We lease cutting machines to steel fabricators, own them for their whole life and pay for their repairs.
We need a laser cutting machine for steel tube, to stand beside our own laser source, chiller, extractor and console.

1. Stock: 6 m lengths up to 260 kg, with walls up to 8 mm. Round tube 20 to 230 mm across; square and rectangular tube within the same circle. Loading is from above, by hand or hall crane.
2. Speed: at least 90 m/min along the tube and 90 r/min about it.
3. Waste: no more than 160 mm left of each length.
4. Finished parts up to 2.5 m long must reach the operator's side by themselves, 600 to 850 mm above the floor.
5. A stop, or the loss of power or air, must not release the tube. Stop buttons at both ends and at the cut.
6. Connections: 3 kW source with a QBH plug, its fibre bent no tighter than 150 mm at rest and 200 mm where it moves; 380 V, three phases with neutral and earth, 25 A; air at 6 bar; cutting gas up to 20 bar; extractor hoses of 160 and 38 mm bore.
7. The operator must be able to watch the cut safely at 1,070 nm. We fence the cell; our fence switch joins the stop circuit.
8. Space, with doors shut and everything raised: 12.5 m long, 1.8 m wide, 2.6 m high.
9. Mass: 4.5 t at most.
10. Two-shift duty in scale and metal dust, with no daily greasing.
11. Repairs: motors, bearings and switches from catalogues. Every motor and switch must be reachable by removing covers only.
12. Volume: 120 machines a year. Works cost: EUR 48,000, without our four units.

# The design

## What a 260 kg tube asks for

A 230 x 8 tube weighs 44 kg/m, so 6 m gives the 260 kg. I brake at 8 m/s², which takes 260 x 8 = 2.1 kN of grip. With the carriage estimated at 310 kg, the feed moves 570 kg and needs 570 x 8 = 4.6 kN. The tube's underside lies between 10 and 115 mm below its axis, so fixed supports cannot serve every size.

## Move the tube or the head?

| Choice | Alternative | Why it loses |
|---|---|---|
| Tube is fed past a short cutting station | Head travels along a fixed tube | Hood, fibre and extraction would all span 6 m |
| Pushing rear chuck, fixed front chuck | Third chuck to save the last piece | Another chuck and drive; 160 mm of waste is allowed |
| Rack and pinion | Ball screw | A 35 mm core over 6,550 mm may turn at about 21.9 x 10⁷ x 35 / 6,550² = 180 r/min; a lead of 40 gives 7 m/min |
| Two rings in the front chuck, one for each pair of jaws | One ring for all four | Cannot centre rectangular tube |
| Welded bed | Cast bed | Patterns and a foundry casting 7.5 m long work against the price at 120 a year |

The tube's axis is 1,220 mm above the floor. Behind the hood only the carriage stands over the bed, so a crane can load it.

## A bed that stays straight

The bed is 7,560 mm long, in two welded sections of 3,780. Top beams of 150 x 250 x 8 stand on posts 828 apart. Half the loaded carriage, 2.8 kN, bends one beam about 0.003 mm between posts. The sections are stress relieved and bolted together, and the rail seats are then milled with both sections joined. A milled shoulder on the far seat aligns that rail and the racks.

## Feed and its last 220 mm

Two size 30 rails carry four blocks, 400 mm apart along the bed. The tube's braking force acts 420 mm above the seats and puts 2,080 x 420 / (400 x 2) = 1.1 kN on a block.

The 3 kW servo gives 9.5 N m. Through 6:1 on a pitch radius of 31.8 mm that makes 1.7 kN rated after losses, and 5.1 kN peak. As tubes above 160 kg are slowed at only 5 m/s², and must be sped up no harder, the most needed is (310 + 160) x 8 = 3.8 kN; what friction and the servo's rotor add to it, and the rotor to the absorber's energy and the brake's stopping distance below, has to be worked out. At 3,000 r/min the carriage runs at 100 m/min.

Switches see the last 220 mm at each end. Slowing to a creep of 250 mm/s takes 170 mm, which is where the absorber's plunger begins. The last 50 mm of travel compress it at creep. In an overrun with the drive off, the absorber takes ½ x 570 x 1.67² = 790 J of its 1,000. A drive still pushing at its peak would add 5.1 x 50 = 255 J, which is too much. The drive is therefore bought with a speed monitor, which first cuts the torque and closes the 16 N m brake: 16 x 6 / 0.0318 = 3.0 kN stops 570 kg in 260 mm.

Slowing a heavy tube at 5 m/s² takes 270, so the switches must see 50 + 270 = 320 mm plus the run during delays. Missed by at least 320 - 220 = 100 mm: a longer target beside each stop must show them the rest, and its place between stops and blocks has to be worked out. Monitor and brake need it too, as their 260 mm don't fit into the 170 before the plunger. The switches are wired to the controller alone; their signals must also go straight to the feed drive, or a fault of the controller can leave the monitor blind.

## Holding the tail: rear chuck

Tandem air cylinders of 63 mm bore give 3.5 kN each at 6 bar. Links turn this into jaw force that rises as the jaws travel: 1.7 kN wide open and about 2.5 kN from 10 mm onward. Four jaws at a friction of 0.25 hold as much along the tube as one jaw presses, so 2.5 kN meets the 2.1, but only 1.2 times. The controller therefore brakes tubes above 160 kg at 5 m/s²: 260 x 5 = 1.3 kN, held 1.9 times; slowing to creep then takes 270 mm.

Stepped jaws grip 18 to 78 mm from outside and 61 to 240 mm from inside. With walls up to 8 mm that leaves no gap for round tube. The jaws are 30 mm wide, so flatter tube cannot be gripped from inside. Check valves on the cylinders lock the air in.

The 1 kW servo through 30:1 gives 90 N m at 100 r/min. The largest tube has 260 x 0.111² = 3.2 kg m², which alone reaches full speed in 0.4 s.

## Steadying the front: roller jaws

The front chuck turns on a crossed roller bearing of 360 x 435. Two gear rings, swung by air cylinders, drive racks under four roller jaws. Level and upright rollers lie 35 mm apart along the tube, so they pass each other when closing on small stock. The bore is 246 mm and the rear nose 230, so the nose can enter and shorten the remnant.

The drive gives 135 N m at 100 r/min. The ring gear is a laser-cut C45 blank, hobbed and left unhardened for price. The rotor's discs exceed our lathe's swing, so pairs of dowels centre them.

## Head, fibre and supports

The cross slide travels 400 mm and the lift 250, on size 20 rails and 16 mm ball screws. A 750 W servo on a lead of 20 gives 670 N; 400 W on a lead of 10 gives 720 N, with a brake. A mast carries the fibre through a roof slot, which keeps its 200 mm radius without a taller hood.

Three supports in the bed and two in the table lift vee rollers by 450 mm. Before it is gripped, a tube may rest on the first two supports alone and put 2.55 x 1,406 / 2,370 = 1.5 kN on the second, with roller and yoke on top; each servo cylinder gives 1.6 kN rated and 4.8 peak, and has a brake. Those in the bed sink below the carriage as it passes.

## Pieces and how they are made

| Family | Material | Process |
|---|---|---|
| Bed, portal, chuck stands | S235 | Sawn or laser-cut, welded, stress relieved, seats milled or ground; plate starts thicker to leave stock |
| Table frame | S235 | Sawn box section, welded |
| Skins, hood, cabinet, covers | DC01 | Laser, brake, powder coat; long sheets have slotted holes |
| Spindle, rear gear, pinions, stepped jaws | 42CrMo4 | Turned, hobbed or milled; jaws and drive teeth hardened |
| Front ring gear, gear rings, jaw links | C45 | Laser-cut or turned; teeth hobbed |
| Bearing housing; front discs, hub and air sleeve | S355 | Turned or laser-cut; discs ground flat |
| Saddle, head plate | 6061 | Cut from tooling plate |
| Support rollers | PA6 | Turned |

No piece needs its own mould or die. Motors, reducers, rails, racks, bearings, cylinders, head and panes are bought.

## Lines that travel 6.5 m

A closed energy chain on the far side carries power, signals, air, oil and the 38 mm dust hose. Behind its fixed end a galvanised shelf bears the upper run. The longest free span is an estimated 1.7 m, so the chain is bought for 2 m. Air, oil, water and cutting gas stay outside the electrical cabinet; only the closed fume duct crosses it. A central lubricator feeds the carriage's blocks, the rack and both chucks' drive gears; the head's slides have oil cartridges.

## Assembly and access

1. Join, mill and level the bed; fit rails, racks, supports, deck and skins.
2. Mount the front chuck, then carriage, rear chuck and feed drive; align the chucks and dowel them.
3. Add portal, slides and head, then station base and wired cabinet.
4. Roll up the table and lower the hood.

Hatches on the far side reach the supports' motors; two more in the hood reach the slides and front drive.

## Check against the brief

The model that follows lacks the changes I still ask for here and above; all must be in it before release.

| Need | Verdict |
|---|---|
| 1 Stock | Met for round tube; friction to be tested. Missed for square or rectangular tube less than 18 mm high, and for rectangular tube wider than 78 mm with less than 30 mm inside. A second set of screw-on jaws, slimmer and reaching further in, must cover these; how slim has to be worked out. The front rollers stop 122 - 116 = 6 mm from the axis, so they too must close further for tube less than 12 mm high |
| 2 Speed | Met: 100 m/min, 100 r/min, against 90 of each |
| 3 Remnant 160 mm | Met: 141 mm from face plate to beam, with the absorber pressed home. The front jaws must be open by then, so accuracy of the last cut is to be tested |
| 4 Parts | Met for the size of long parts: 3,269 mm from beam to table end, ledge at 720. Missed for parts shorter than about 210 mm: the slag opening runs 105 mm past the beam, so they tip into the drawer below; bars down the slope must bridge it from the beam on, as the front chuck's jaws sweep through it before that. Their spacing, which must carry short parts and still let slag through, has to be worked out; their wear is to be tested. The slope is 26°, tan 0.49; sliding to be tested. Missed for round tube: the ledge has no lip, so it can roll off. It needs one 230 / 2 = 115 mm high, to be tested with a rolling part of 110 kg; under the hood it must fold down, as it leaves only 955 - 835 = 120 mm to lift parts out; long parts thicker than that must first be slid along the ledge, clear of the hood |
| 5 Safe hold | Met by check valves, but not in an absorber stop; leakage to be tested. Three buttons |
| 6 Connections | Met, with a QBH socket for 3 kW, the fibre led at 150 mm at rest and 200 where it moves, a 20 A breaker within the 25, air at 6 bar, a gas valve for 20 bar and spigots for the 160 and 38 mm hoses |
| 7 View | Two OD6 panes and a fence contact. Missed at the roof slot, the carriage's gate in the rear wall, the open arch over the table and the gap between ledge and hood, 720 to 955 mm up, which can all let stray light out. Laser-proof curtains must close arch and gap, and baffles shade slot and gate; the baffles' shape has to be worked out round the moving mast and carriage. Stray light through all four is to be tested, and whether tube turns and parts slide freely through the arch's curtain |
| 8 Space | Met in plan: 11,050 x 1,590 of 12,500 x 1,800. Height is 2,110 parked and 2,320 of 2,600 at the raised mast; the fibre chain's arch above it is to be tested |
| 9 Mass | Met on an estimate of 3,750 kg against 4,500 |
| 10 Duty | To be tested: the front jaws' gearing and the supports' bushings have no oil line, and the rear chuck's links are greased by hand through windows; how many shifts their grease lasts has to be worked out. The feed rails and racks lie open to scale, with only the blocks' wipers and the pinion's guard, so their wear is to be tested too |
| 11 Repairs | Catalogue units used, but the front chuck's 360 x 435 bearing with dowel holes may have to be made to order, so it must be bought without them, set true with a dial gauge and held by its screws; reach through the hatches to be tested |
| 12 Cost | Not costed, so not shown: every piece and working hour must be priced against the EUR 48,000 before release; served by the welded bed, two chucks, unhardened ring gear and absence of moulds |

Trade-offs, which I accept unless marked:
- The front mesh has 0.22 mm of backlash at a radius of 225, or 0.11 mm at the largest tube's surface. The two chuck drives are biased against each other to take it up.
- With jaws nearly wide open, grip is below 2.1 kN, so each tube goes on the largest step that enters it.
- Not accepted but open: an absorber stop averages 28 m/s²; a heavy tube will slide in the jaws, so the speed monitor has to act first, which takes the longer targets and direct wiring asked for above.
- The feed waits for each support to sink, and the third rises only once the carriage is 1,990 mm short of its front stop.
- Near the operator's side, the lift is limited to 135 mm because the fibre leaves the roof slot.
- The chain's shelf leaves 238 of 280 mm clear at one hatch.
- The front rotor's hub is reamed with both discs, and the back disc with the air sleeve, so these four are replaced as a set.

design.py (build123d, millimetres) builds the pieces and their assembly, and ends with product, the parts list, where each made piece names the folder of its shop programs. Its other words: bodies: what moves as one, the first standing still; joins: how the copies of a body hold; joints: a tree, each at 0 in the pose drawn; stops: copies that meet at the end of a range; loops: pins that close a linkage; couples: gears, screws, belts and cables; followers: pushed along until they touch; cables: drawn only; order: each copy with the way it comes from, and how far; show: about six seconds of the product at work; slings: cloth or cord fast to two bodies; carries: the load of its use; yearly: how many are made in a year; spec: the ratings, loads, sizes and flows of such a product; drives: what moves each axis; tools: tool points with their payload; tolerances: datums, sizes and fits that matter, by piece. Part 1 of 7:

FILE: design.py
"""Two-chuck fibre laser tube cutter for stock of 6 m, 20 to 230 mm across.

The bed runs along x from its rear end; the tube lies over y = 0. Chuck, station and slide pieces are drawn in a frame
that lies across the bed: their x is the machine's y, their y points up and their z runs along the tube.
"""

import functools
import math

from build123d import *


AXIS_Z = 1220  # height of the tube's axis
SKIN = 2  # sheet of the covers
GRIND = 0.4  # taken off a ground face
WELD_STOCK = 3  # at least, on a seat that is milled after welding: its bar or plate is the next stock size
EDGE_BREAK = 0.3  # of cut sheet edges that a hand meets
LONG_HOLE_PLAY = 3  # of a screw along its slot, under the head
PLATE = 20
GROUND = PLATE - GRIND

# Bed: two welded sections, as the saw takes 6 m at most
SECTION = 3780
BED_END = 2 * SECTION
BEAM_L = SECTION - PLATE
BED_Y = 345  # outside of the frame
BED_Z = (50, 780)
TOP_BEAM = (150, 250, 8)  # box section: wide, high, wall
BED_TUBE = (100, 100, 6)
BAY_Y = BED_Y - TOP_BEAM[0]
POST_Y = BED_Y - BED_TUBE[0] / 2
POST_L = BED_Z[1] - BED_Z[0] - TOP_BEAM[1] - BED_TUBE[1]
FEET_X = [54 + 828 * k for k in range(10)]
TOP_CROSS_X = (54, 780, 1560, 2470, 2830, 3560, 4000, 4840, 5200, 5850, 6420, 6780, 7190)
LOW_CROSS_X = (*FEET_X[:6], 4860, FEET_X[7], 6780)
JOINT_BOLTS = [(s * y, z) for s in (-1, 1) for y, z in ((155, 730), (155, 570), (295, 340), (200, 100))]
JOINT_DOWELS = [(-220, 450), (220, 450)]
REAR_END_T, FRONT_END_T = 5, 12
SKIN_Z = (30, 800)
SKIN_ROWS = (100, 740)
BEAM_HOLES = (60, 455, 1405, 2355, 3305, 3700)
SKIN_X = [x0 + x for x0 in (0, SECTION + PLATE) for x in BEAM_HOLES][:-1]
SKIN_WAY = (3150, 230)  # cables leave the bed for the chain
HATCH, HATCH_SCREWS = (300, 280), [(u, v) for u in (-110, 110) for v in (-155, 155)]  # openings on the far side
BED_HATCHES = [(x, 350) for x in (2750, 5235, 6465)]  # reach the supports' motors and switches
DECK_T, DECK_Y, DECK_END = 3, 209, 7245
DECK_SCREW_Y = 100
SLOT = (25, 190)
SLOTS_X = [130 + 395 * k for k in range(18) if k not in (6, 12, 16)]
SUPPORTS_X = (2650, 5020, 6600)
PIT = (260, 300)
GUARD_HOLES = [(-90, 182), (90, 182)]

# Feed: profile rails of size 30, helical rack of module 2
SEAT_Y = (210, 340)
RAIL_Z = BED_Z[1] + GROUND
RAIL_Y, RAIL_X0, RAIL_L = 300, 40, 3600
RAILS = {  # wide, high, pitch, screw, counterbore and its depth; block: wide, high, long, screws along and across, their depth
    30: dict(w=28, h=26, pitch=80, m=8, bore=14, sunk=12, block=(60, 45, 97), screws=(40, 40), deep=10),
    20: dict(w=20, h=17.5, pitch=60, m=5, bore=9.5, sunk=8.5, block=(44, 30, 77), screws=(36, 32), deep=6),
}
RACK, RACK_L, RACK_X0, RACK_Y, RACK_COUNT = 24, 1000, 150, 212, 7
RACK_HOLES = [(62.5 + 125 * k, 16) for k in range(8)]
DATUM_T, DATUM_Y = 4, (RACK_Y + RACK, RAIL_Y - RAILS[30]["w"] / 2)  # racks and far rail are pushed against this shoulder
RACK_PITCH = RACK_L / 150
HELIX = math.acos(2 * math.pi / RACK_PITCH)
FEED_TEETH, FEED_RATIO, FEED_SERVO_L = 30, 6, 275
FEED_R = FEED_TEETH * RACK_PITCH / (2 * math.pi)
FEED_RANGE = (-5560, 990)

# Carriage and cover
COVER = (550, 770, 535)  # long, wide, high
COVER_R, COVER_SLOT, COVER_NOTCH = 70, 190, (250, 20)
CARRIAGE_X = 5987
CARRIAGE_Z = RAIL_Z + RAILS[30]["block"][1]
CARRIAGE_TOP = CARRIAGE_Z + GROUND
FEED_BLOCKS = [(x, y) for x in (-200, 200) for y in (-RAIL_Y, RAIL_Y)]
COVER_SCREWS_X = (-240, -175, 175, 240)
FEED_AT = (-140, RACK_Y + 2 - FEED_R)
DRIVE_PLATE = (200, 170, 12)
DRIVE_SLOTS = [(x, y) for x in (-82, 82) for y in (-62, 62)]
OIL_WAY = (54, 34)  # drips on the rack beside the pinion
OIL_HOLE, OILER_AT, OILER = 4.5, (-150, -120), (90, 30, 25)
BLOCK_OIL_WAYS = [(x, y) for x in (-125, 125) for y in (-RAIL_Y, RAIL_Y)]
PINION_GUARD, PINION_GUARD_HOLES = (76, (-47, 82), -51), [(x, y) for x in (-92, 92) for y in (-22, 8)]  # half its length, its y, its lower edge
STOP_Y, STOP_BAR = -246, 40
STOP_L, STOP_HOLES, STOP_DOWEL = 100, (42, 84), 63
LUG_L, LUG_H, LUG_HOLES = 70, 40, [(-22, 0), (22, 0)]
BUFFER_L, BUFFER_STROKE, BUFFER_STUD = 125, 50, 18  # the last 50 of the feed: 790 J of a loaded carriage at full speed give 19 kN
STOPS_X = [CARRIAGE_X + end + way * (LUG_L / 2 + BUFFER_L) for end, way in zip(FEED_RANGE, (-1, 1))]
FEED_SENSORS = [(x, STOP_Y - 12) for x in (-255, 255)]  # see buffer and stop over the last 220: 50 of the buffer and 170 to slow at 8 m/s2; a heavy tube at 5 takes 270, which they don't see yet
CHAIN_X, CHAIN_Y, CHAIN_R = (3490, -215), 470, 200  # fixed end at mid-travel, and the moving one on the carriage
CHAIN_D, CHAIN, CHAIN_MOUTH, CHAIN_SPARE = 96, (106, 104), 60, 28  # spare: the straight that is left at the front stop
TROUGH_X, TROUGH_Y, TROUGH_Z = (3000, 5150, 7080), 535, 60
CHAIN_LOOP = CARRIAGE_X + CHAIN_X[1] + CHAIN_MOUTH + FEED_RANGE[1] / 2 + CHAIN_SPARE
DUST_HOSE, DUST_BORE, DUST_LANE, DUST_X = 44, 38, 22, 3040  # suction hose, its place in the chain, and the extractor's coupling
CHAIN_Z = TROUGH_Z + SKIN + CHAIN[1] / 2
BRACKET_X, BRACKET_T, BRACKET_HOLES = -90, 8, [(-30, 345), (30, 345)]
CHAIN_HOLES, COUPLING_HOLES = (-20, 20), [(-3, -15), (15, -15)]

# Glide shelf: carries the chain's upper run behind the fixed end, on brackets from four far posts
SHELF_X, SHELF_Y, SHELF_LIP = FEET_X[1:5], (362, TROUGH_Y), 30  # a hatch slides out between it and the skin
SHELF_GAP = 4  # under the foot of the chain bracket
SHELF_Z = CHAIN_Z + 2 * CHAIN_R - CHAIN[1] / 2 - BRACKET_T - SHELF_GAP
SHELF_SCREW_Y = 380  # beside the track of the chain and its bracket
RAMP_FLAT, RAMP_L, RAMP_ANGLE, RAMP_INSET = 45, 80, 15, 8  # lead the chain on at both ends
ARM_W, ARM_T, ARM_LEG, ARM_HOLES = 60, 6, 120, (-50, -100)  # the shelf's brackets; leg and holes from the glide face
ARM_PLAY = 5  # round a bracket, in the skin

# Servos: pilot, its height, bolt circle, screw, shaft, its length. Reducers: body, pilot, bolt circle, screw, shaft, its length, key
SERVOS = {130: (110, 6, 145, 8, 22, 55), 80: (70, 3, 90, 6, 19, 35), 60: (50, 3, 70, 5, 14, 30)}
REDUCERS = {120: (115, 80, 100, 10, 25, 65, 0), 90: (90, 60, 80, 6, 22, 56, 6)}
SERVO_FLANGE, REDUCER_L, ELBOW = 12, 140, (90, 115)
CHUCK_MODULE, PINION_TEETH, REAR_TEETH, FRONT_TEETH = 3, 25, 75, 150
REAR_RATIO, FRONT_RATIO = 10, 5
PINION_L, PINION_FACE, GEAR_FACE, BACKLASH = 44, 22, 20, 0.1
CHUCK_BACKLASH = 0.02  # a gear; the two chucks' drives are biased against each other through the tube, which takes up the rest
RING_BACKLASH = 0.2  # of the front chuck's gear, whose centres are fixed
SENSOR_L, SENSOR_GAP = 75, 2

# Rear chuck: z from the front of the cover
REAR_X = CARRIAGE_X + COVER[0] / 2
CASE_Y = (CARRIAGE_TOP + GROUND - AXIS_Z, 135)
CASE_W, CASE_WALL = 480, 15
CASE_Z = (-200, -50 - GROUND)
REAR_FOOT = (-275, -4)
REAR_BOLTS = [(z, x) for z in (-245, -30) for x in (-190, 190)]
REAR_DOWELS = [(-245, -100), (-30, 140)]
LID_SCREWS = [(s * (CASE_W - CASE_WALL) / 2, y) for s in (-1, 1) for y in (-290, -100, 90)]
TOP_SCREWS = [(s * (CASE_W - CASE_WALL) / 2, -135) for s in (-1, 1)]
LID_DOWELS, LID_DOWEL_D, LID_OIL_WAY = [(s * (CASE_W - CASE_WALL) / 2, -195) for s in (-1, 1)], 6, (-112, 60)  # reamed once the lid is shifted to set the mesh
REAR_PINION = (-CHUCK_MODULE * (PINION_TEETH + REAR_TEETH) / 2, 0)
REAR_INDEX, UNION_STAY = (0, -90), (0, 80)
BEARING = (100, 150, 24)  # 7020
HOUSING_D, HOUSING_Z, HOUSING_FLANGE = 190, (-130, -30), 240
HOUSING_CIRCLE, CAP_CIRCLE, CAP_T = 214, 170, 10
SPINDLE_BORE, SPINDLE_Z, SPINDLE_NOSE, SPIGOT = 60, (-195, 10), 150, 80
GEAR_Z = HOUSING_Z[0] - 41
SPINDLE_KEY, KEY_Z = (16, 10, 28), GEAR_Z + 15
NOSE_CIRCLE, UNION_CIRCLE, UNION_END = 124, 84, -300
UNION_PORTS = [(y, z) for y in (-10, 10) for z in (-245, -280)]  # shut and open, for each pair of jaws
TAIL_CIRCLE, TAIL_T, TAIL_L = 61, 8, 70
NOSE_D, NOSE_BORE, NOSE_PILOT, NOSE_PLAY, NOSE_LAP = 230, 210, 211, 0.1, 3
NOSE_Z = (10, 30, 282, 302)  # flange, barrel, face plate
BARREL_CIRCLE, WINDOW_D, WINDOW_Z = 220, 36, 255
REBATE_D, REBATE_Z = 208, NOSE_Z[3] - 5  # sinks the face plate's screws, so that the largest tube goes right onto its step
PIPE_D, PIPE_Z = 32, -330
RAM_R, RAM_D, RAM_L, RAM_STROKE, RAM_HOLES = 65, 78, 106, 30, [(0, -25), (0, 25)]
RAM_ROD, RAM_PISTON, RAM_ROOMS = 20, 10, (52, RAM_L - 8)  # tandem: where each of the two pistons ends its stroke
HOSE_R = 24
CROSSHEAD_Z, CROSSHEAD_T = (138, 182), 12
GUIDE_Z, GUIDE_T, LINK_WAY = 225, 18, (71, 46, 12)  # the slot that a link swings in: radius of its middle, long, wide
PUSH_R, PUSH_D, PUSH_PIN, PUSH_TIP = 88, 22, 212, 20
LINK_L, LINK_T, LINK_W, PIN_D = 66, 10, 18, 8
FORK_W, FORK_DEEP = LINK_T + 0.8, LINK_W / 2 + 1  # takes the thickest plate as rolled; deep: behind the pin
JAW_PIN_R = 59  # jaws open
JAW_PIN_Z = PUSH_PIN + math.sqrt(LINK_L**2 - (PUSH_R - JAW_PIN_R) ** 2)
JAW_STROKE = 30
TONGUE, TONGUE_W, JAW_SCREWS, JAW_SEAT = (48, 101), 24, [(70, 0), (90, 0)], 18
JAW_DOWEL, SMALL_PIN = [(54, 0)], 5
JAW_W, JAW_TIP, JAW_RISE = 30, 39, 13
JAW_STEPS = [(r, JAW_RISE * k) for k, r in enumerate((120, 100, 80, 60), 1)]  # radius of each step, and its height
SERRATION, SERRATIONS_Z = (2, 0.8), (1, 4, 7, 10)  # grooves: wide and deep, and where they start on a step

# Front chuck: z from the front of its upright
FRONT_X = 7330
SOLE_X, SOLE_Y = (7252, BED_END), 470
SOLE_Z = BED_Z[1] + GROUND
STAND_X, STAND_W = (7262, BED_END), 700
STAND_Y = (SOLE_Z + GROUND - AXIS_Z, 345)
STAND_BOLTS = [(x, y) for x in (7285, 7535) for y in (-170, 170)]
STAND_DOWELS = [(7285, -100), (7535, 100)]
RIB_Y, RIB = 305, (200, 200, 15)
LAND, LAND_TOP, LAND_BORE = 25 - GROUND, -165, 704  # the upright stays as rolled where foot and ribs are welded to it
SLEW, SLEW_CIRCLES = (360, 435, 25), (378, 418)  # crossed roller bearing
FRONT_PINION = (0, CHUCK_MODULE * (PINION_TEETH + FRONT_TEETH) / 2)
FRONT_INDEX, FRONT_OIL_WAY = (-230, 160), (165, 172)
BORE, DISC_D, DISC_T, BUSH_L = 246, 680, 15 - GRIND, 12
BACK_Z = SLEW[2] + 1 + GEAR_FACE
HUB_L, HUB_SEAT, HUB_D, HUB_CIRCLE, HUB_DOWEL_DEEP = 100, 284, 292, 266, 20
HUB_Z = BACK_Z + DISC_T
FACE_Z = HUB_Z + HUB_L
MID_Z = HUB_Z + HUB_L / 2
SLEEVE_D, SLEEVE_FLANGE, SLEEVE_CIRCLE, SLEEVE_Z = 289.5, 336, 314, -66
AIR_RING_BORE, AIR_RING_D, AIR_RING_L, AIR_RING_CIRCLE = 290, 344, 44, 320
SEALS_Z, CHANNELS_Z, SEAL_W, SEAL_ROOT = (-58, -42, -26), (-50, -34), 5, 282.8
SEAL = (4.2, 3.5)  # free section: squeezed 14%, it fills 82% of its groove
AIR_ANGLES, RING_PORTS = (24, 204), (-30, 30)
JAW_MODULE, RING_TEETH, SLEEVE_TEETH, WHEEL_TEETH = 2, 170, 20, 30
RING_T, RING_PIN_R = 15, 158
SHAFT_R, SHAFT_V, SHAFT_D = JAW_MODULE * (RING_TEETH + SLEEVE_TEETH) / 2, 45, 16
SHAFT_ANGLE = math.degrees(math.asin(SHAFT_V / SHAFT_R))
SHAFT_U = math.sqrt(SHAFT_R**2 - SHAFT_V**2)
SHAFT_TURN = SHAFT_ANGLE + 180 / SLEEVE_TEETH
RING_ANGLE = SHAFT_ANGLE + 26 * 360 / RING_TEETH
SWING_D, SWING_L, SWING_STROKE, EYE_W, EYE_BORE = 72, 182, 70, 14, 16  # pin to pin, drawn in
EYE_SCREW, RING_BUSH_D, PIVOT_BUSH_D = 10, 22, 32  # the posts in the cylinders' eyes; their screws are of class 12.9, tightened to 70 N m
SWING_ANGLE, SWING_PORTS, SWING_TEES = RING_ANGLE + 115, (38, 131), (45, 60)
RING_PIN = Vector(RING_PIN_R, 0).rotate(Axis.Z, RING_ANGLE)
PIVOT = RING_PIN - Vector(SWING_L, 0).rotate(Axis.Z, SWING_ANGLE)
PILLAR_R, PILLAR_ANGLE = 315, 70
SLIDE_U, SLIDE_W, SLIDE_T, SLIDE_PLAY = (157, 347), 50, 12 - GRIND, 0.1  # jaws open; slides and wear strips are ground on both faces
STRIP_L, STRIP_W, STRIP_HOLES, KEEPER_T, KEEPER_LAP = 120, 40, [(-45, 0), (45, 0)], 8, 6
WHEEL_COVER = (33, (-26, 34), 18)  # half its inner width, its span, its inner height
BAR_U, BAR_V, BAR_T = (174, 313), (-15, 17), 25
BAR_SCREW, YOKE_SCREWS = [(192, 0)], [(255, 0), (288, 0)]
RISER_U, RISER_W, RISERS = (242, 301), 25, (10, 45)
ROLLER_U, ROLLER_D, ROLLER_L, ROLLER_PIN, YOKE_V = 138, 32, 170, 12, 108
ROLLER_BEARING = (18, 16)  # HK1216: outside, long
DRUM_T, DRUM_Z, DRUM_ARC = 1.5, 4, 179.5

# Portal and head slides
PORTAL_X, PORTAL_Y, PORTAL_Z = 7395, 410, 1725  # middle of posts and beam
PORTAL_POST, PORTAL_BEAM = (100, 200, 8), (200, 250, 8)
PORTAL_HALF = PORTAL_Y + PORTAL_POST[0] / 2
PORTAL_FACE = PORTAL_X + PORTAL_BEAM[0] / 2
PORTAL_FOOT, PORTAL_BOLTS = (280, 116), [(x, y) for x in (-122, 122) for y in (-28, 28)]
PAD, PAD_Y, PAD_Z = (40, 30 - GRIND, 660), -300, (PORTAL_Z - 80, PORTAL_Z + 80)
HEAD_Y, HEAD_LIFT = 100, 35
CROSS_TRAVEL, LIFT_TRAVEL = (-170, 230), 250
CROSS_LEAD, LIFT_LEAD = 20, 10
SADDLE_X = PORTAL_FACE + PAD[1] + RAILS[20]["block"][1]
SADDLE_W, SADDLE_Z = 220, (1530, 1960)
CROSS_BLOCKS = [(x, z) for x in (-60, 60) for z in PAD_Z]
CROSS_NUT = 80
SCREW_H, NUT_H, NUT_L, NUT_BLOCK, BUMPER = 25, 30, 57, (52, 40, 50), 10
NUT_HOLES = [(u, v) for u in (-20, 20) for v in (-12, 12)]
SUPPORT_L, SUPPORT_HOLES, SHIM_T = 25, [(u, v) for u in (-23, 23) for v in (-6.5, 6.5)], PAD[1] - SCREW_H  # BK12
FLOAT_L, FLOAT_HOLES = 20, [(-23, 0), (23, 0)]  # BF12
SADDLE_SEAT = PLATE - 5.2  # floor of the counterbores
CROSS_START = CROSS_TRAVEL[0] + CROSS_NUT - 27 - BUMPER
CROSS_THREAD = CROSS_TRAVEL[1] - CROSS_TRAVEL[0] + NUT_L + 2 * BUMPER
LIFT_START, LIFT_THREAD = 1557, LIFT_TRAVEL + NUT_L + 2 * BUMPER
LIFT_NUT = LIFT_START + BUMPER + 27
LIFT_RAIL_Y, LIFT_RAIL_Z, LIFT_RAIL_L, LIFT_BAR = 60, 1540, 420, (30, 25)
LIFT_BLOCKS = [(x, z) for x in (-LIFT_RAIL_Y, LIFT_RAIL_Y) for z in (1582, 1668)]  # head at its lowest
LIFT_X = SADDLE_X + PLATE + LIFT_BAR[1] + RAILS[20]["block"][1]
HEAD_PLATE_W, HEAD_PLATE_Z, HEAD_PLATE_T = 210, (1395, 1707), 15
MOTOR_PLATE_T, MOTOR_PLATE_HOLES, CAP_PLATE_T = 12, [(-42, PLATE / 2), (42, PLATE / 2)], 15 - GRIND
CAP_REACH = 180  # the beam's end plates take the bellows
NOZZLE_Z, HEAD_BACK, HEAD_HOLES = 1225, 50, [(y, z) for y in (-60, 60) for z in (190, 285)]
BEAM_X = LIFT_X + HEAD_PLATE_T + HEAD_BACK
FOCAL_LENGTH, FOCUS, HEAD_PORTS = 150, 12, (108, 235, 270, 310)  # gas, water in and out, plug
LENS_Z = FOCAL_LENGTH - 8  # of its carrier: the focus lies in the nozzle's tip
LIFT_SENSOR, CROSS_SENSORS_Y, FLAG_HOLES = (-96, 1940), (-270, 330), [(-11, -55), (11, -55)]
FLAG_X, FLAG_UP = PORTAL_FACE + 20, 38
FIBRE_R = 200  # where it moves
MAST_Y, MAST_Z, MAST_T, MAST_REACH, MAST_WAY_D = FIBRE_R, (1552, 2070), 3, 130, 60
MAST_WAY, MAST_SCREWS = (1965, HEAD_PLATE_T + HEAD_BACK + 8), [(95, z) for z in (1570, 1630, 1690)]
LOOP_FOOT, LOOP_D = (LIFT_X + MAST_WAY[1], 790, 1600), MAST_WAY_D - 8  # the head's chain stands in the plane of the mast and the roof slot
CHEEK_Y, CHEEK_DEEP, CHEEK_TOP, CHEEK_ARM = SADDLE_W / 2 + SKIN, LIFT_X - SADDLE_X - 2, 2040, -185
PLEAT, PLEAT_T, CROSS_FOLDS, LIFT_FOLDS = 15, 2, 26, 14
BELLOWS_BAR = (CHEEK_DEEP + 6, 2010)  # ahead of the saddle's back, and its underside
CHEEK_SCREWS = [(PLATE / 2, 1560), (PLATE / 2, 1900), (BELLOWS_BAR[0] + PLEAT / 2, BELLOWS_BAR[1] + PLEAT / 2)]
FLOOR_SCREWS = [(PLATE / 2, y) for y in (-85, 85)]
CONDUIT_D, CONDUIT_WAY, CLIP_H, CLIP_HOLE = 22, (-155, 2010), 14, (-24, 0)  # carries the saddle's leads over the beam
CLIP_AT = (SADDLE_X + CONDUIT_WAY[0], sum(CROSS_TRAVEL) / 2 - CHEEK_Y)

# Lifters: z from the underside of their plate
LIFTER_Z, LIFTER_PLATE, LIFTER_STROKE = 600, (240, 270, 15), 450
BEARER, BEARER_X, BEARER_HOLES = (60, 30), 90, (-100, 100)
TIE_RODS, GUIDE_ROD, GUIDE_Y, BUSHING_CIRCLE = 56.5, (25, 580), 80, 51  # ISO 15552, size 63
LIFT_BORE, CHUCK_BORE = 63, 63
BUSHING_L, DOWN_SENSOR = 112, (42, 50)
LIFT_CYLINDER_L, BELT_CASE = LIFTER_STROKE + 135, 37
LIFT_MOTOR_Y, LIFT_MOTOR_TOP = -145, -320
YOKE_Z, YOKE_T, YOKE_W, YOKE_IN = 37, 8, 100, 122
WHEEL_Z, WHEEL_D, WHEEL_WAIST, WHEEL_L, WHEEL_VEE = 126, 120, 68, 236, 25  # at full stroke the waist carries a tube of 20
WHEEL_BEARING = (20, 42, 12)  # 6004

# Station
STATION_X, HOOD_END = 7125, 8125
STATION_END = BED_END + FRONT_END_T + SKIN
NEAR_Y, FAR_Y = -600, 930
SKIRT_Z, CREASE_Z, APRON_Z, SPLIT_Z, ROOF_Z = 120, 910, 955, 1360, 2110
LEAN = 7.6
WALL_T, FLANGE, FOLD_R = 3, 50, 3
GATE_Y, GATE_Z = 415, 1410  # lets the carriage in at creep speed, with 30 all round
RETURN_Y, ARCH_Y = -465, (-475, -125)
ROOF_SLOT, SLOT_RIM = ((7595, 7800), (-70, 870)), 90
SIDE_WINDOW = ((7665, 8060), (170, 1120))  # along the machine, and up the leaning side
PANE_T, PANE_LAP = 4, 28
HOOD_SCREWS_X = (7250, 7450, 7750, 8000)
ROOF_BARS_X, ROOF_BAR, ROOF_BAR_Y = (7250, 7950), (40, 40, 2), (-430, 920)
HOOD_HATCHES = [(7350, 1620), (7850, 1620)]  # reach the slides, the front drive and the hood's screws
FRONT_SCREWS = [(y, z) for y in (-220, 220) for z in (300, 460)]
CABINET_Y, CABINET_LIP = 475, 60
STRIP_Y, STRIP_STUDS = (850, 920), (250, 740, 1230)
DOOR_X, DOOR_Z, DOOR_DEEP, DOOR_LAP = (7155, 8105), (150, 1125), 20, 40
DOOR_SCREWS = [(DOOR_X[1] - 12, z) for z in (350, 925)]
HINGE_D, HINGE_L, HINGE_PIN, HINGE_OFF, DOOR_SWING = 16, 50, (8, 30), 9, 170
GASKET = (20, 35)  # from the door's edge
DUCT_AT, DUCT_D, DUCT_Y = (7760, 1215), 160, (340, 980)
CABINET_FEET = [(x, y) for x in (7200, 8050) for y in (525, 880)]
FAN_AT, VENT_AT, FAN_HOLES = (7330, 400), (7900, 980), [(u, v) for u in (-52.5, 52.5) for v in (-52.5, 52.5)]
GROMMET_D = 90
TOP_WAY, BED_WAY, TABLE_WAY, REAR_WAY = (7330, 700), (7300, 230), (8000, 230), (640, 260)  # cable holes of the cabinet
GLANDS = {"Top": (10, 8, 8, 7, 7, 6, *[5] * 10), "Bed": (11, 10, 9, 7, 7, 6, 6, *[5] * 5), "Table": (9, 7, 6, 5), "Wall": (6, 6, 6, 6)}  # the cables that each seals
LANES = sorted(((u, v) for v in range(-26, 27, 13) for u in range(-26, 27, 13)), key=lambda p: math.hypot(*p))  # side by side in a gland
HOOD_WAY = (LOOP_FOOT[1], 1430)  # fibre, water, gas, air and oil pass outside the cabinet
CHASSIS_X, CHASSIS_W, CHASSIS_Z, CHASSIS_DEPTH = 7625, 900, (300, 1120), 25
STOP_BUTTON_AT, TABLE_BUTTON_AT, BED_BUTTON_AT = (-490, 1150), (10800, 900), (-215, 640)  # station, unloading end, loading end
# Units in the cabinet and on its rear wall: where, and wide, high, deep
CABINET_UNITS = {
    "Large drive": ([(350, 940), (230, 940), (110, 940)], (90, 230, 200)),
    "Small drive": ([(0, 940), (-80, 940)], (55, 170, 170)),
    "Controller": ([(-300, 940)], (200, 180, 70)),
    "Breaker": ([(380, 620)], (54, 90, 75)),
    "Mains filter": ([(280, 620)], (80, 180, 60)),
    "Contactor": ([(180, 620)], (45, 90, 90)),
    "Power supply": ([(90, 620)], (65, 125, 115)),
    "Safety relay": ([(10, 620)], (45, 100, 115)),
    "Height controller": ([(-110, 620)], (120, 100, 50)),
    "Branch breaker": ([(170, 390), (50, 390), (-30, 390)], (36, 90, 75)),
    "Earth bar": ([(320, 390)], (150, 44, 30)),
}
WALL_UNITS = {
    "Main switch": ([(840, 1180)], (90, 120, 80)),
    "Valve terminal": ([(660, 620)], (200, 100, 65)),
    "Air regulator": ([(850, 620)], (55, 190, 70)),
    "Gas valve": ([(850, 900)], (60, 100, 65)),
    "Lubricator": ([(640, 900)], (130, 190, 70)),
    "Media panel": ([(830, 300)], (110, 120, 30)),
}
STOP_BOX = (70, 70, 50)
# Earth points, bare under their lugs
SHELL_EARTH, DOOR_EARTH, HOOD_EARTH, STATION_EARTH = (7600, 190), (7400, 230), (600, 1450), (-450, 1000)
TABLE_EARTH, CARRIAGE_EARTH, HEAD_EARTH = (0, -200), (10, 345), (82, 1490)
LUG_T, LUG_END = 1, (22, 0, 3.25)
BOARD_AT, BOARD, BOARD_LIFT = (-310, 620), (160, 100, 1.6), 9
BOARD_HOLES = [(x, y) for x in (-75, 0, 75) for y in (-45, 45)]
SWITCH_PLUGS, MEDIA_PLUGS = [(12 * k - 62, -34) for k in range(8)], [(70, v) for v in (-8, 4, 16)]
SUPPLY_PLUG, CONTROL_PLUG, VALVE_PLUG = (-60, 32), (-10, 32), (45, 32)
SUPPLY_LEAD, RELAY_LEAD = [(SUPPLY_PLUG[0] + u, SUPPLY_PLUG[1] + 4) for u in (2.5, -5)]

# Unloading table
TABLE_L, TABLE_TUBE = 3390, (50, 50, 4)
TABLE_END = STATION_END + TABLE_L
TABLE_Y = (NEAR_Y + 5, 398)  # outside of the frame
LEDGE_Y, LEDGE_Z, TOP_T, SLOPE = -400, 720, 3, 26
SLOPE_L = 890
RIBS_X = (7855, 8500, 9385, 10270, TABLE_END - 25)
TABLE_RAILS_Z = (SKIRT_Z + 25, LEDGE_Z - TOP_T - 25, 1050)  # sills, near rail, far rail
TABLE_HOLES, TABLE_DROP = [45 + 660 * k for k in range(6)], 10
END_HOLES = (60, 440)
RAFTER_HOLES = (80, 420, 760)
TABLE_SLOTS_X, TABLE_SLOT = (8835, 9890), (200, 330)
TABLE_HATCHES = [(x, 360) for x in TABLE_SLOTS_X]
SLAG_GAP = (7800, -140, 270)  # under the beam
TABLE_BOLTS = (-150, 150)
CASTORS_X, CASTOR_PAD = (7735, 8230, 9385, 10925), (70, 50, 15)
BIN_X, BIN_Y, BIN_H, BIN_RUNNER = (7595, 7825), (TABLE_Y[0] - SKIN, TABLE_Y[1]), 290, 7790  # a drawer, flush in the near panel
GRIP, GRIP_DEEP, GRIP_Z = (110, 30), 28, BIN_H - 45

PITCH = {3: 0.5, 4: 0.7, 5: 0.8, 6: 1, 8: 1.25, 10: 1.5, 12: 1.75, 16: 2, 20: 2.5}
CLEAR = {3: 3.4, 4: 4.5, 5: 5.5, 6: 6.6, 8: 9, 10: 11, 12: 13.5, 16: 17.5}
HEADS = {3: 5.5, 4: 7, 5: 8.5, 6: 10, 8: 13, 10: 16, 12: 18, 16: 24}
KEYS = {3: 2.5, 4: 3, 5: 4, 6: 5, 8: 6, 10: 8, 12: 10, 16: 14}
CLINCH_HOLE, CLINCH_BODY = {5: 6.4, 6: 8.7}, {5: (8.7, 2), 6: (11, 4)}
DOWEL_D, DOWEL_DEEP, PIN_PRESS, BUSH_PRESS, PILOT_PLAY = 12, 18, 0.03, 0.04, 0.04
REDUCER_SEAT, HOUSING_SEAT = REDUCERS[90][1] + PILOT_PLAY, HOUSING_D + PILOT_PLAY
CENTRE = [(0, 0)]
CUT = Mode.SUBTRACT


# ---------------------------------------------------------------- Features


def tan(degrees):
    return math.tan(math.radians(degrees))


def polar(r, degrees):
    return r * math.cos(math.radians(degrees)), r * math.sin(math.radians(degrees))


def circle_of(d, count, start=0, about=(0, 0)):
    return [(about[0] + x, about[1] + y) for x, y in (polar(d / 2, start + 360 * k / count) for k in range(count))]


def round_each(centres, pattern):
    return [(x + u, y + v) for x, y in centres for u, v in pattern]


def swapped(points):
    return [(v, u) for u, v in points]


def both(half):
    return -half, half


def inset(span, by):
    return span[0] + by, span[1] - by


def slab(xs, ys, zs, mode=Mode.ADD):
    with Locations((min(xs), min(ys), min(zs))):
        Box(*(abs(b - a) for a, b in (xs, ys, zs)), align=Align.MIN, mode=mode)


def drum(d, span, at=CENTRE, plane=Plane.XY, mode=Mode.ADD):
    """Cylinders at the points of a plane, between two levels along its normal."""
    with Locations(*[plane.location * Pos(u, v, sum(span) / 2) for u, v in at]):
        Cylinder(d / 2, abs(span[1] - span[0]), mode=mode)


def holes(at, d, span, plane=Plane.XY):
    drum(d, span, at, plane, CUT)


def tapped(at, m, span, plane=Plane.XY):
    """Blind threads from the first level to the second; the core hole runs three pitches further."""
    holes(at, m, span, plane)
    holes(at, round(m - PITCH[m] + 0.01, 1), (span[0], span[1] + math.copysign(3 * PITCH[m], span[1] - span[0])), plane)


def countersunk(at, m, span, plane=Plane.XY):
    """Through holes for ISO 10642 heads, sunk at the first level."""
    head = 2.24 * m
    holes(at, 1.2 * m, span, plane)
    with Locations(*seats(Location(), at, span[0], span[1] - span[0], plane)):
        Cone(head / 2, m / 2, (head - m) / 2, align=(Align.CENTER, Align.CENTER, Align.MIN), mode=CUT)


def prism(corners, span, plane=Plane.XY, r=0, mode=Mode.ADD):
    """A polygon of a plane, its corners rounded by r, between two levels."""
    with BuildSketch(plane.offset(span[0])) as outline:
        Polygon(*corners, align=None)
        if r:
            fillet(outline.vertices(), r)
    extrude(outline.sketch, span[1] - span[0], dir=plane.z_dir, mode=mode)


def panel(us, vs, span, plane=Plane.XY, r=0, mode=Mode.ADD):
    prism([(us[0], vs[0]), (us[1], vs[0]), (us[1], vs[1]), (us[0], vs[1])], span, plane, r, mode)


def slots(at, length, width, span, angle=0, plane=Plane.XY):
    with BuildSketch(plane.offset(span[0])) as outline:
        with Locations(*at):
            SlotOverall(length, width, rotation=angle)
    extrude(outline.sketch, span[1] - span[0], dir=plane.z_dir, mode=CUT)


def hatch_ways(at, span, plane=Plane.XY):
    """Openings with the holes of their clinch nuts."""
    for u, v in at:
        panel([u + w for w in both(HATCH[0] / 2)], [v + h for h in both(HATCH[1] / 2)], span, plane, 20, CUT)
        holes(round_each([(u, v)], HATCH_SCREWS), CLINCH_HOLE[6], span, plane)


def break_edges(sheet, t=SKIN):
    """Bevels the outline and the openings of a sheet on both faces."""
    through = {edge for edge in sheet.edges() if abs(edge.length - t) < 0.001}
    rims = {edge for face in sheet.faces() if through & set(face.edges()) for edge in face.edges()} - through
    chamfer([edge for edge in sheet.edges() if edge in rims and not edge.is_closed], EDGE_BREAK)


def long_holes(at, m, span, angle=0, plane=Plane.XY):
    """For the screws of a long sheet: slotted along it, to take up the scatter of the frame's holes."""
    slots(at, m + LONG_HOLE_PLAY, CLEAR[m], span, angle, plane)


def turned(profile, mode=Mode.ADD):
    """Revolves points (radius, z) about z."""
    with BuildSketch(Plane.XZ) as section:
        Polygon(*profile, align=None)
    revolve(section.sketch, Axis.Z, mode=mode)


def ring(bore, d, span, edge=0.5):
    """A turned ring with broken edges."""
    (a, b), i, o = span, bore / 2, d / 2
    turned([(i + edge, a), (o - edge, a), (o, a + edge), (o, b - edge), (o - edge, b), (i + edge, b), (i, b - edge), (i, a + edge)])


def box_tube(section, length):
    """Cold-formed box section along x."""
    w, h, wall = section
    panel(both(w / 2), both(h / 2), (0, length), Plane.YZ, 2 * wall)
    panel(both(w / 2 - wall), both(h / 2 - wall), (0, length), Plane.YZ, wall, CUT)


def folded(path, t, r, span, plane=Plane.XY):
    """Sheet whose one face follows the path, with the metal on its left; r is the inside radius."""
    face = [Vector(p) for p in path]
    ways = [(b - a).normalized() for a, b in zip(face, face[1:])]
    lefts = [Vector(-w.Y, w.X) for w in ways]
    back = [p + (a + b) * (t / (1 + a.dot(b))) for p, a, b in zip(face, [lefts[0], *lefts], [*lefts, lefts[-1]])]
    with BuildSketch(plane.offset(span[0])) as section:
        Polygon(*face, *back[::-1], align=None)
        for p, q, a, b in zip(face[1:], back[1:], ways, ways[1:]):
            outer, inner = (p, q) if a.cross(b).Z > 0 else (q, p)
            fillet(section.vertices().sort_by_distance(outer)[0], r + t)
            fillet(section.vertices().sort_by_distance(inner)[0], r)
    extrude(section.sketch, span[1] - span[0], dir=plane.z_dir)


def gear_face(module, teeth, helix=0.0, backlash=BACKLASH):
    """Involute teeth of 20 degrees, one of them on +x."""
    r, angle = module * teeth / 2 / math.cos(helix), math.atan(tan(20) / math.cos(helix))
    base, tip, root = r * math.cos(angle), r + module, r - 1.25 * module
    low = max(base, root)

    def flank(q, middle, side):
        roll = math.acos(min(1, base / q))
        half = math.pi / 2 / teeth - backlash / 2 / r + math.tan(angle) - angle - math.tan(roll) + roll
        return polar(q, middle + side * math.degrees(half))

    edges = []
    for k in range(teeth):
        here, ahead = 360 * k / teeth, 360 * (k + 1) / teeth
        edges += [Edge.make_three_point_arc(*(flank(q, here, side) for q in (low, (2 * low + tip) / 3, tip))) for side in (-1, 1)]
        gap = [flank(low, here, 1), *([flank(root, here, 1), flank(root, ahead, -1)] if root < low else []), flank(low, ahead, -1)]
        edges += [Edge.make_line(a, b) for a, b in [(flank(tip, here, -1), flank(tip, here, 1)), *zip(gap, gap[1:])]]
    return Face(Wire(edges))


def gear(module, teeth, span, backlash=BACKLASH):
    extrude(gear_face(module, teeth, backlash=backlash).moved(Pos(0, 0, span[0])), span[1] - span[0], dir=(0, 0, 1))


def rack_gaps(middles, pitch, line, way):
    """Corners of the gaps of a module 2 rack whose pitch line lies at y = line, teeth pointing the given way."""
    half = pitch / 4 + BACKLASH / 2
    slope = tan(20) * pitch / (2 * math.pi)
    return [(x + side * (half + slope * h), line + way * h) for x in middles for side, h in ((-1, 2), (-1, -2.5), (1, -2.5), (1, 2))]


def across(x, y=0, z=0):
    return Plane((x, y, z), x_dir=(0, 1, 0), z_dir=(1, 0, 0)).location


def seats(place, at, level, way=1, plane=Plane.XY):
    """Places on a level of a plane whose z points along its normal, or against it."""
    return [place * plane.location * Pos(u, v, level) * Rot(0 if way > 0 else 180, 0, 0) for u, v in at]


def radial(degrees):
    """The plane whose normal points out from z at that angle; its second coordinate is z."""
    return Plane((0, 0, 0), x_dir=(*polar(1, degrees + 90), 0), z_dir=(*polar(1, degrees), 0))


def side_y(z):
    """The near side of the station at a height."""
    return NEAR_Y + max(0, z - CREASE_Z) * tan(LEAN)


def rail_holes(size, length):
    pitch = RAILS[size]["pitch"]
    return [(pitch / 2 + pitch * k, 0) for k in range(round(length / pitch))]


def block_holes(size):
    along, wide = RAILS[size]["screws"]
    return [(u, v) for u in both(along / 2) for v in both(wide / 2)]


def servo_holes(size, about=(0, 0)):
    return circle_of(SERVOS[size][2], 4, 45, about)


def reducer_holes(size, about=(0, 0)):
    return circle_of(REDUCERS[size][2], 4, 45, about)


def support_holes(ends):
    """Of a ball screw's floating and fixed support: across the screw, and along it."""
    return round_each([(0, ends[0])], FLOAT_HOLES) + round_each([(0, ends[1])], SUPPORT_HOLES)


def ear_holes(size):
    return [(0, v) for v in both(size[1] / 2 + 8)]


def unit_holes(units):
    return [p for at, size in units.values() for p in round_each(at, ear_holes(size))]


def window_studs(corners):
    """Two studs outside each edge of a window."""
    edges = [(Vector(a), Vector(b) - Vector(a)) for a, b in zip(corners, [*corners[1:], corners[0]])]
    return [tuple(a + way * f + way.normalized().rotate(Axis.Z, -90) * (PANE_LAP / 2))[:2] for a, way in edges for f in (0.15, 0.85)]


# Hole patterns that two pieces share
FEED_SCREWS_X = [RAIL_X0 + RAIL_L * k + x for k in range(2) for x, _ in rail_holes(30, RAIL_L)]
RACK_SCREWS = [(RACK_X0 + RACK_L * k + x, RACK_Y + y) for k in range(RACK_COUNT) for x, y in RACK_HOLES]
STOP_SCREWS = [(x + way * d, STOP_Y) for x, way in zip(STOPS_X, (-1, 1)) for d in STOP_HOLES]
STOP_DOWELS = [(x + way * STOP_DOWEL, STOP_Y) for x, way in zip(STOPS_X, (-1, 1))]
TROUGH_BOLTS = [(CHAIN_X[0], CHAIN_Y + y) for y in CHAIN_HOLES] + round_each([(DUST_X, CHAIN_Y)], COUPLING_HOLES)
ARM_SCREWS, SHELF_SCREWS = [(x, SHELF_Z + z) for x in SHELF_X for z in ARM_HOLES], [(x - SHELF_X[0], SHELF_SCREW_Y) for x in SHELF_X]
CARRIAGE_DOWELS = [*round_each([(COVER[0] / 2, 0)], REAR_DOWELS), (0, STOP_Y)]
TAIL_SCREWS = circle_of(TAIL_CIRCLE, 3, 90)
HOUSING_SCREWS, CAP_SCREWS = circle_of(HOUSING_CIRCLE, 8, 22.5), circle_of(CAP_CIRCLE, 6)
NOSE_SCREWS, UNION_SCREWS, BARREL_SCREWS = circle_of(NOSE_CIRCLE, 4, 45), circle_of(UNION_CIRCLE, 4, 45), circle_of(BARREL_CIRCLE, 8, 22.5)
GUIDE_HOLDS = circle_of(120, 4, 45)  # by which the guide plate lies on the mill
RAM_SCREWS = [tuple(Vector(RAM_R + u, v).rotate(Axis.Z, 90 * k))[:2] for k in range(4) for u, v in RAM_HOLES]
INNER_SCREWS, OUTER_SCREWS = circle_of(SLEW_CIRCLES[0], 12, SHAFT_ANGLE + 15), circle_of(SLEW_CIRCLES[1], 12, 15)
SLEEVE_SCREWS, AIR_RING_SCREWS, HUB_SCREWS = circle_of(SLEEVE_CIRCLE, 6), circle_of(AIR_RING_CIRCLE, 6), circle_of(HUB_CIRCLE, 4, 45)
AIR_WAYS = [polar(HUB_CIRCLE / 2, a) for a in AIR_ANGLES]
# The lathe swings 350, so pairs of dowels centre and clock the front chuck's parts in place of turned pilots
OUTER_DOWELS, INNER_DOWELS = circle_of(SLEW_CIRCLES[1], 2), circle_of(SLEW_CIRCLES[0], 2, SHAFT_ANGLE + 30)
HUB_DOWELS, SLEEVE_DOWELS, AIR_RING_DOWELS = circle_of(HUB_CIRCLE, 2, 110), circle_of(SLEEVE_CIRCLE, 2, 90), circle_of(AIR_RING_CIRCLE, 2, 90)
SHAFTS, PILLARS = circle_of(2 * SHAFT_R, 4, SHAFT_ANGLE), circle_of(2 * PILLAR_R, 4, PILLAR_ANGLE)
PIVOTS = [tuple(PIVOT.rotate(Axis.Z, 90 * k))[:2] for k in range(4)]
STRIP_SCREWS = [tuple(Vector(SHAFT_U + u, v).rotate(Axis.Z, 90 * k))[:2] for k in range(4) for v in both(SHAFT_V) for u, _ in STRIP_HOLES]
DRUM_ANGLES, DRUM_ROWS = range(30, 390, 60), (BACK_Z + DISC_T / 2, FACE_Z + DISC_T / 2)
PORTAL_SCREWS = round_each([(PORTAL_X, y) for y in both(PORTAL_Y)], PORTAL_BOLTS)
CROSS_SUPPORTS, LIFT_SUPPORTS = ([start - FLOAT_L / 2, start + thread + SUPPORT_L / 2] for start, thread in ((CROSS_START, CROSS_THREAD), (LIFT_START, LIFT_THREAD)))
NUT_SCREWS, BUSHING_SCREWS = circle_of(38, 4, 45), circle_of(BUSHING_CIRCLE, 4, 45)
SADDLE_SCREWS = round_each(CROSS_BLOCKS, block_holes(20))
CROSS_NUT_SCREWS, LIFT_NUT_SCREWS = round_each([(CROSS_NUT, PORTAL_Z)], swapped(NUT_HOLES)), round_each([(0, LIFT_NUT)], NUT_HOLES)
LIFT_RAIL_SCREWS = [(x, LIFT_RAIL_Z + z) for x in both(LIFT_RAIL_Y) for z, _ in rail_holes(20, LIFT_RAIL_L)]
HEAD_PLATE_SCREWS = round_each(LIFT_BLOCKS, swapped(block_holes(20)))
HEAD_SCREWS = round_each([(0, NOZZLE_Z)], HEAD_HOLES)
TIE_HOLES = [(u, v) for u in both(TIE_RODS / 2) for v in both(TIE_RODS / 2)]
GUIDES = [(0, y) for y in both(GUIDE_Y)]
LIFTER_SCREWS = [(x, y) for x in both(BEARER_X) for y in BEARER_HOLES]
NEAR_SEAM, FAR_SEAM = side_y(SPLIT_Z) + 32, FAR_Y - 30
LEANING = Plane((NEAR_Y, CREASE_Z, 0), x_dir=(0, 0, 1), z_dir=(*polar(1, 180 - LEAN), 0))
SIDE_PANE = [(u - STATION_END, v) for (u0, u1), (v0, v1) in [SIDE_WINDOW] for u, v in ((u0, v0), (u1, v0), (u1, v1), (u0, v1))]
FRONT_PANE = [(side_y(1110) + 90, 1110), (-213, 1390), (-213, 2010), (side_y(2010) + 90, 2010)]
STRIP_SCREWS_AT = [(sum(STRIP_Y) / 2, z) for z in STRIP_STUDS]
SLOPE_SCREWS = [(s, STATION_END - x) for x in RIBS_X for s in RAFTER_HOLES]
POSTS_Y = (TABLE_Y[0] + TABLE_TUBE[0] / 2, TABLE_Y[1] - TABLE_TUBE[0] / 2)
TABLE_BAY = (TABLE_Y[0] + TABLE_TUBE[0], TABLE_Y[1] - TABLE_TUBE[0])
SILL_TOP = SKIRT_Z + TABLE_TUBE[1]
END_SCREWS = [(y, SILL_TOP + z) for y in POSTS_Y for z in END_HOLES]


# ---------------------------------------------------------------- Standard parts and bought units


def hexagon(flats, span, mode=Mode.ADD):
    prism(circle_of(flats / math.cos(math.pi / 6), 6), span, mode=mode)


@functools.cache
def make_standard(name):
    """A screw, nut, washer, pin or stud by its designation."""
    kind, size = name.split()
    m, length = (*map(float, size.lstrip("M").split("x")), 0)[:2]
    r = m / 2
    shank = [(0, -length), (r - 0.6, -length), (r, 0.6 - length)]
    with BuildPart() as part:
        if kind == "ISO4762":
            turned([*shank, (r, 0), (HEADS[m] / 2, 0), (HEADS[m] / 2, m), (0, m)])
            hexagon(KEYS[m], (0.45 * m, m), CUT)
        elif kind == "ISO7380":
            rim = {4: 3.8, 5: 4.75, 6: 5.25, 8: 7}[m]
            turned([*shank, (r, 0), (rim, 0), (rim, 0.1 * m), (0.8 * rim, 0.38 * m), (0.45 * rim, 0.55 * m), (0, 0.55 * m)])
            hexagon(0.62 * m, (0.15 * m, m), CUT)
        elif kind == "ISO10642":
            turned([*shank, (r, -0.62 * m), (1.12 * m, 0), (0, 0)])
            hexagon(0.62 * m, (-0.45 * m, 0), CUT)
        elif kind == "ISO4026":
            turned([*shank, (r, 0), (0, 0)])
            hexagon(r, (-0.6 * m, 0), CUT)
        elif kind in ("ISO4032", "ISO4035"):
            hexagon({5: 8, 6: 10, 12: 18, 16: 24, 20: 30}[m], (0, {5: 4.7, 6: 5.2, 16: 14.8}[m] if kind == "ISO4032" else r))
            holes(CENTRE, m, (0, m))
        elif kind == "ISO7089":
            drum({8: 16, 10: 20}[m], (0, m / 5))
            holes(CENTRE, 1.05 * m, (0, m))
        elif kind == "ISO2338":
            turned([(0, 0), (0.8 * r, 0), (r, 0.2 * r), (r, length - 0.2 * r), (0.8 * r, length), (0, length)])
        elif kind == "CLINCH":
            drum(CLINCH_HOLE[m], (-0.9, 0))
            drum(CLINCH_BODY[m][0], (0, CLINCH_BODY[m][1]))
            holes(CENTRE, m, both(m))
        elif kind == "STANDOFF":
            drum(4.2, (0, length))
            holes(CENTRE, m, (0, length))
        else:
            drum(m, (0, length))
    return part.part


def rail_section(size, play=0.0):
    w, h = RAILS[size]["w"] / 2, RAILS[size]["h"]
    side = [(w, 0), (w, 0.3 * h), (0.72 * w, 0.45 * h), (0.72 * w, 0.58 * h), (w, 0.73 * h), (w, 0.9 * h), (0.85 * w, h)]
    side = [(y + play, z + play * (z == h)) for y, z in side]
    return [*side, *((-y, z) for y, z in side[::-1])]


def make_rail(size, length):
    rail = RAILS[size]
    with BuildPart() as part:
        prism(rail_section(size), (0, length), Plane.YZ)
        holes(rail_holes(size, length), rail["m"] + 1, (0, rail["h"]))
        holes(rail_holes(size, length), rail["bore"], (rail["h"] - rail["sunk"], rail["h"]))
    return part.part


def make_block(size):
    w, h, length = RAILS[size]["block"]
    with BuildPart() as part:
        slab(both(0.36 * length), both(w / 2), (size / 5, h))
        slab(both(length / 2), both(w / 2 - 1), (size / 5, h - 1))  # end caps with wipers
        prism(rail_section(size, 0.04), both(length), Plane.YZ, mode=CUT)
        holes(block_holes(size), RAILS[size]["m"], (h - RAILS[size]["deep"], h))
    return part.part

def make_rack():
    lean = math.tan(HELIX)
    gaps = rack_gaps([RACK_PITCH * k for k in range(-2, 153)], RACK_PITCH, 2, -1)
    with BuildPart() as part:
        with BuildSketch():
            Polygon(*gaps, (gaps[-1][0], RACK), (gaps[0][0], RACK), align=None)
        extrude(amount=RACK * math.hypot(1, lean), dir=(lean, 0, 1))
        slab((0, RACK_L), (-1, RACK + 1), (-1, RACK + 1), Mode.INTERSECT)
        holes(RACK_HOLES, 7, (0, RACK))
        holes(RACK_HOLES, 11, (RACK - 7, RACK))
    return part.part


def make_feed_pinion():
    with BuildPart() as part:
        twist = -math.degrees(RACK * math.tan(HELIX) / FEED_R)
        add(Solid.extrude_linear_with_rotation(gear_face(2, FEED_TEETH, HELIX), (0, 0, 0), (0, 0, RACK), twist))
        drum(30, (RACK, 48))
        drum(60, (28, 46))  # shrink disc
        drum(8, (46, 49), circle_of(44, 7))
        holes(CENTRE, REDUCERS[120][4], (0, 48))
    return part.part


def make_servo(size, length):
    """The flange lies on z = 0, the body below it, the two plugs on its +y side."""
    pilot, high, _, m, shaft, _ = SERVOS[size]
    half, notch = size / 2, servo_holes(size)[0][0] - HEADS[m] / 2 - 1.5
    with BuildPart() as part:
        panel(both(half), both(half), (-SERVO_FLANGE, 0), r=size / 16)
        slab(both(half), both(notch), (0.25 * size - length, 0))
        slab(both(notch), both(half), (0.25 * size - length, 0))
        drum(0.72 * size, (-length, 0))  # encoder
        drum(pilot, (0, high))
        drum(0.2 * size, (0, half + 18), [(0.45 * size - length, 0), (0.13 * size - length, 0)], Plane.ZX)
        holes(servo_holes(size), CLEAR[m], (-SERVO_FLANGE, 0))
        holes(CENTRE, shaft + 0.1, (-0.6 * length, high))
        holes(CENTRE, size / 2 + 1, (-0.5 * length - 0.05, -19.95))
    return part.part


def make_servo_rotor(size, length):
    with BuildPart() as part:
        drum(SERVOS[size][4], (1 - 0.6 * length, SERVOS[size][5]))
        drum(size / 2, (-0.5 * length, -20))
    return part.part


def motor_seat(elbow):
    """Where the servo's flange lies on a reducer."""
    return Pos(ELBOW[1], 0, -ELBOW[0]) * Rot(0, -90, 0) if elbow else Pos(0, 0, -REDUCER_L)


def make_reducer(size, elbow=False):
    """Planetary reducer: output face on z = 0, adapter for a servo of size 130."""
    body, pilot, _, m, shaft, _, _ = REDUCERS[size]
    inlet = Plane(motor_seat(elbow))
    with BuildPart() as part:
        drum(body, (-100, 0))
        drum(pilot, (0, 4))
        if elbow:
            slab(both(body / 2), both(body / 2), (-ELBOW[0] - body / 2, body / 2 - ELBOW[0]))
            drum(body - 6, (0, 80), plane=inlet)
        panel(both(65), both(65), (0, 42), inlet, 8)
        holes(reducer_holes(size), m, (-2 * m, 0))
        holes(servo_holes(130), 8, (0, 16), inlet)
        holes(CENTRE, SERVOS[130][0] + 0.05, (0, 7), inlet)
        holes(CENTRE, 40.1, (0, inlet_depth(elbow) + 0.5), inlet)
        holes(CENTRE, shaft + 0.1, (-outlet_depth(elbow) - 0.5, 4))
        holes(CENTRE, 50.5, (-40.05, -9.95))
        if not elbow:
            holes(CENTRE, 40.1, (-REDUCER_L, -40))
    return part.part


def inlet_depth(elbow):
    return ELBOW[1] - REDUCERS[90][4] / 2 - 0.8 if elbow else 70


def outlet_depth(elbow):
    return ELBOW[0] + 20 if elbow else REDUCER_L - 70.8


def make_reducer_input(elbow=False):
    with BuildPart() as part:
        drum(40, (12, inlet_depth(elbow)))
        if not elbow:
            drum(16, (12, inlet_depth(elbow) + 18))  # sun wheel
        holes(CENTRE, SERVOS[130][4], (0, SERVOS[130][5] + 1))
    return part.part


def make_reducer_output(size, elbow=False):
    shaft, length, key = REDUCERS[size][4:]
    with BuildPart() as part:
        drum(shaft, (-outlet_depth(elbow), length))
        drum(50, (-40, -10))  # planet carrier
        if not elbow:
            drum(40, (-outlet_depth(elbow), -40))
            holes(CENTRE, 16.4, (-outlet_depth(elbow), 18 - outlet_depth(elbow)))
        if key:
            slab((0, shaft / 2 + key / 2 - 0.5), both(key / 2), (length - 38, length - 3))
    return part.part


def make_race(size, inner):
    """One ring of a ball bearing."""
    bore, d, w = size
    a, b = (bore / 2, bore / 2 + 0.16 * (d - bore)) if inner else (d / 2, bore / 2 + 0.16 * (d - bore) + 0.03)
    crown = b + 0.08 * (d - bore)
    with BuildPart() as part:
        turned([(a, 0), (b, 0), (b, 0.25 * w), (crown, 0.5 * w), (b, 0.75 * w), (b, w), (a, w)])
    return part.part


def make_slew_ring(inner):
    bore, d, w = SLEW
    a, b, low = (bore / 2, (bore + d) / 4 - 0.03, 1) if inner else (d / 2, (bore + d) / 4, 0)
    with BuildPart() as part:
        turned([(a, low), (b, low), (b, 9), (b + 4, 13), (b, 17), (b, w + low), (a, w + low)])
        holes(INNER_SCREWS if inner else OUTER_SCREWS, 8, (0, w + 1))
        holes(INNER_DOWELS if inner else OUTER_DOWELS, PIN_D, (0, w + 1))
    return part.part
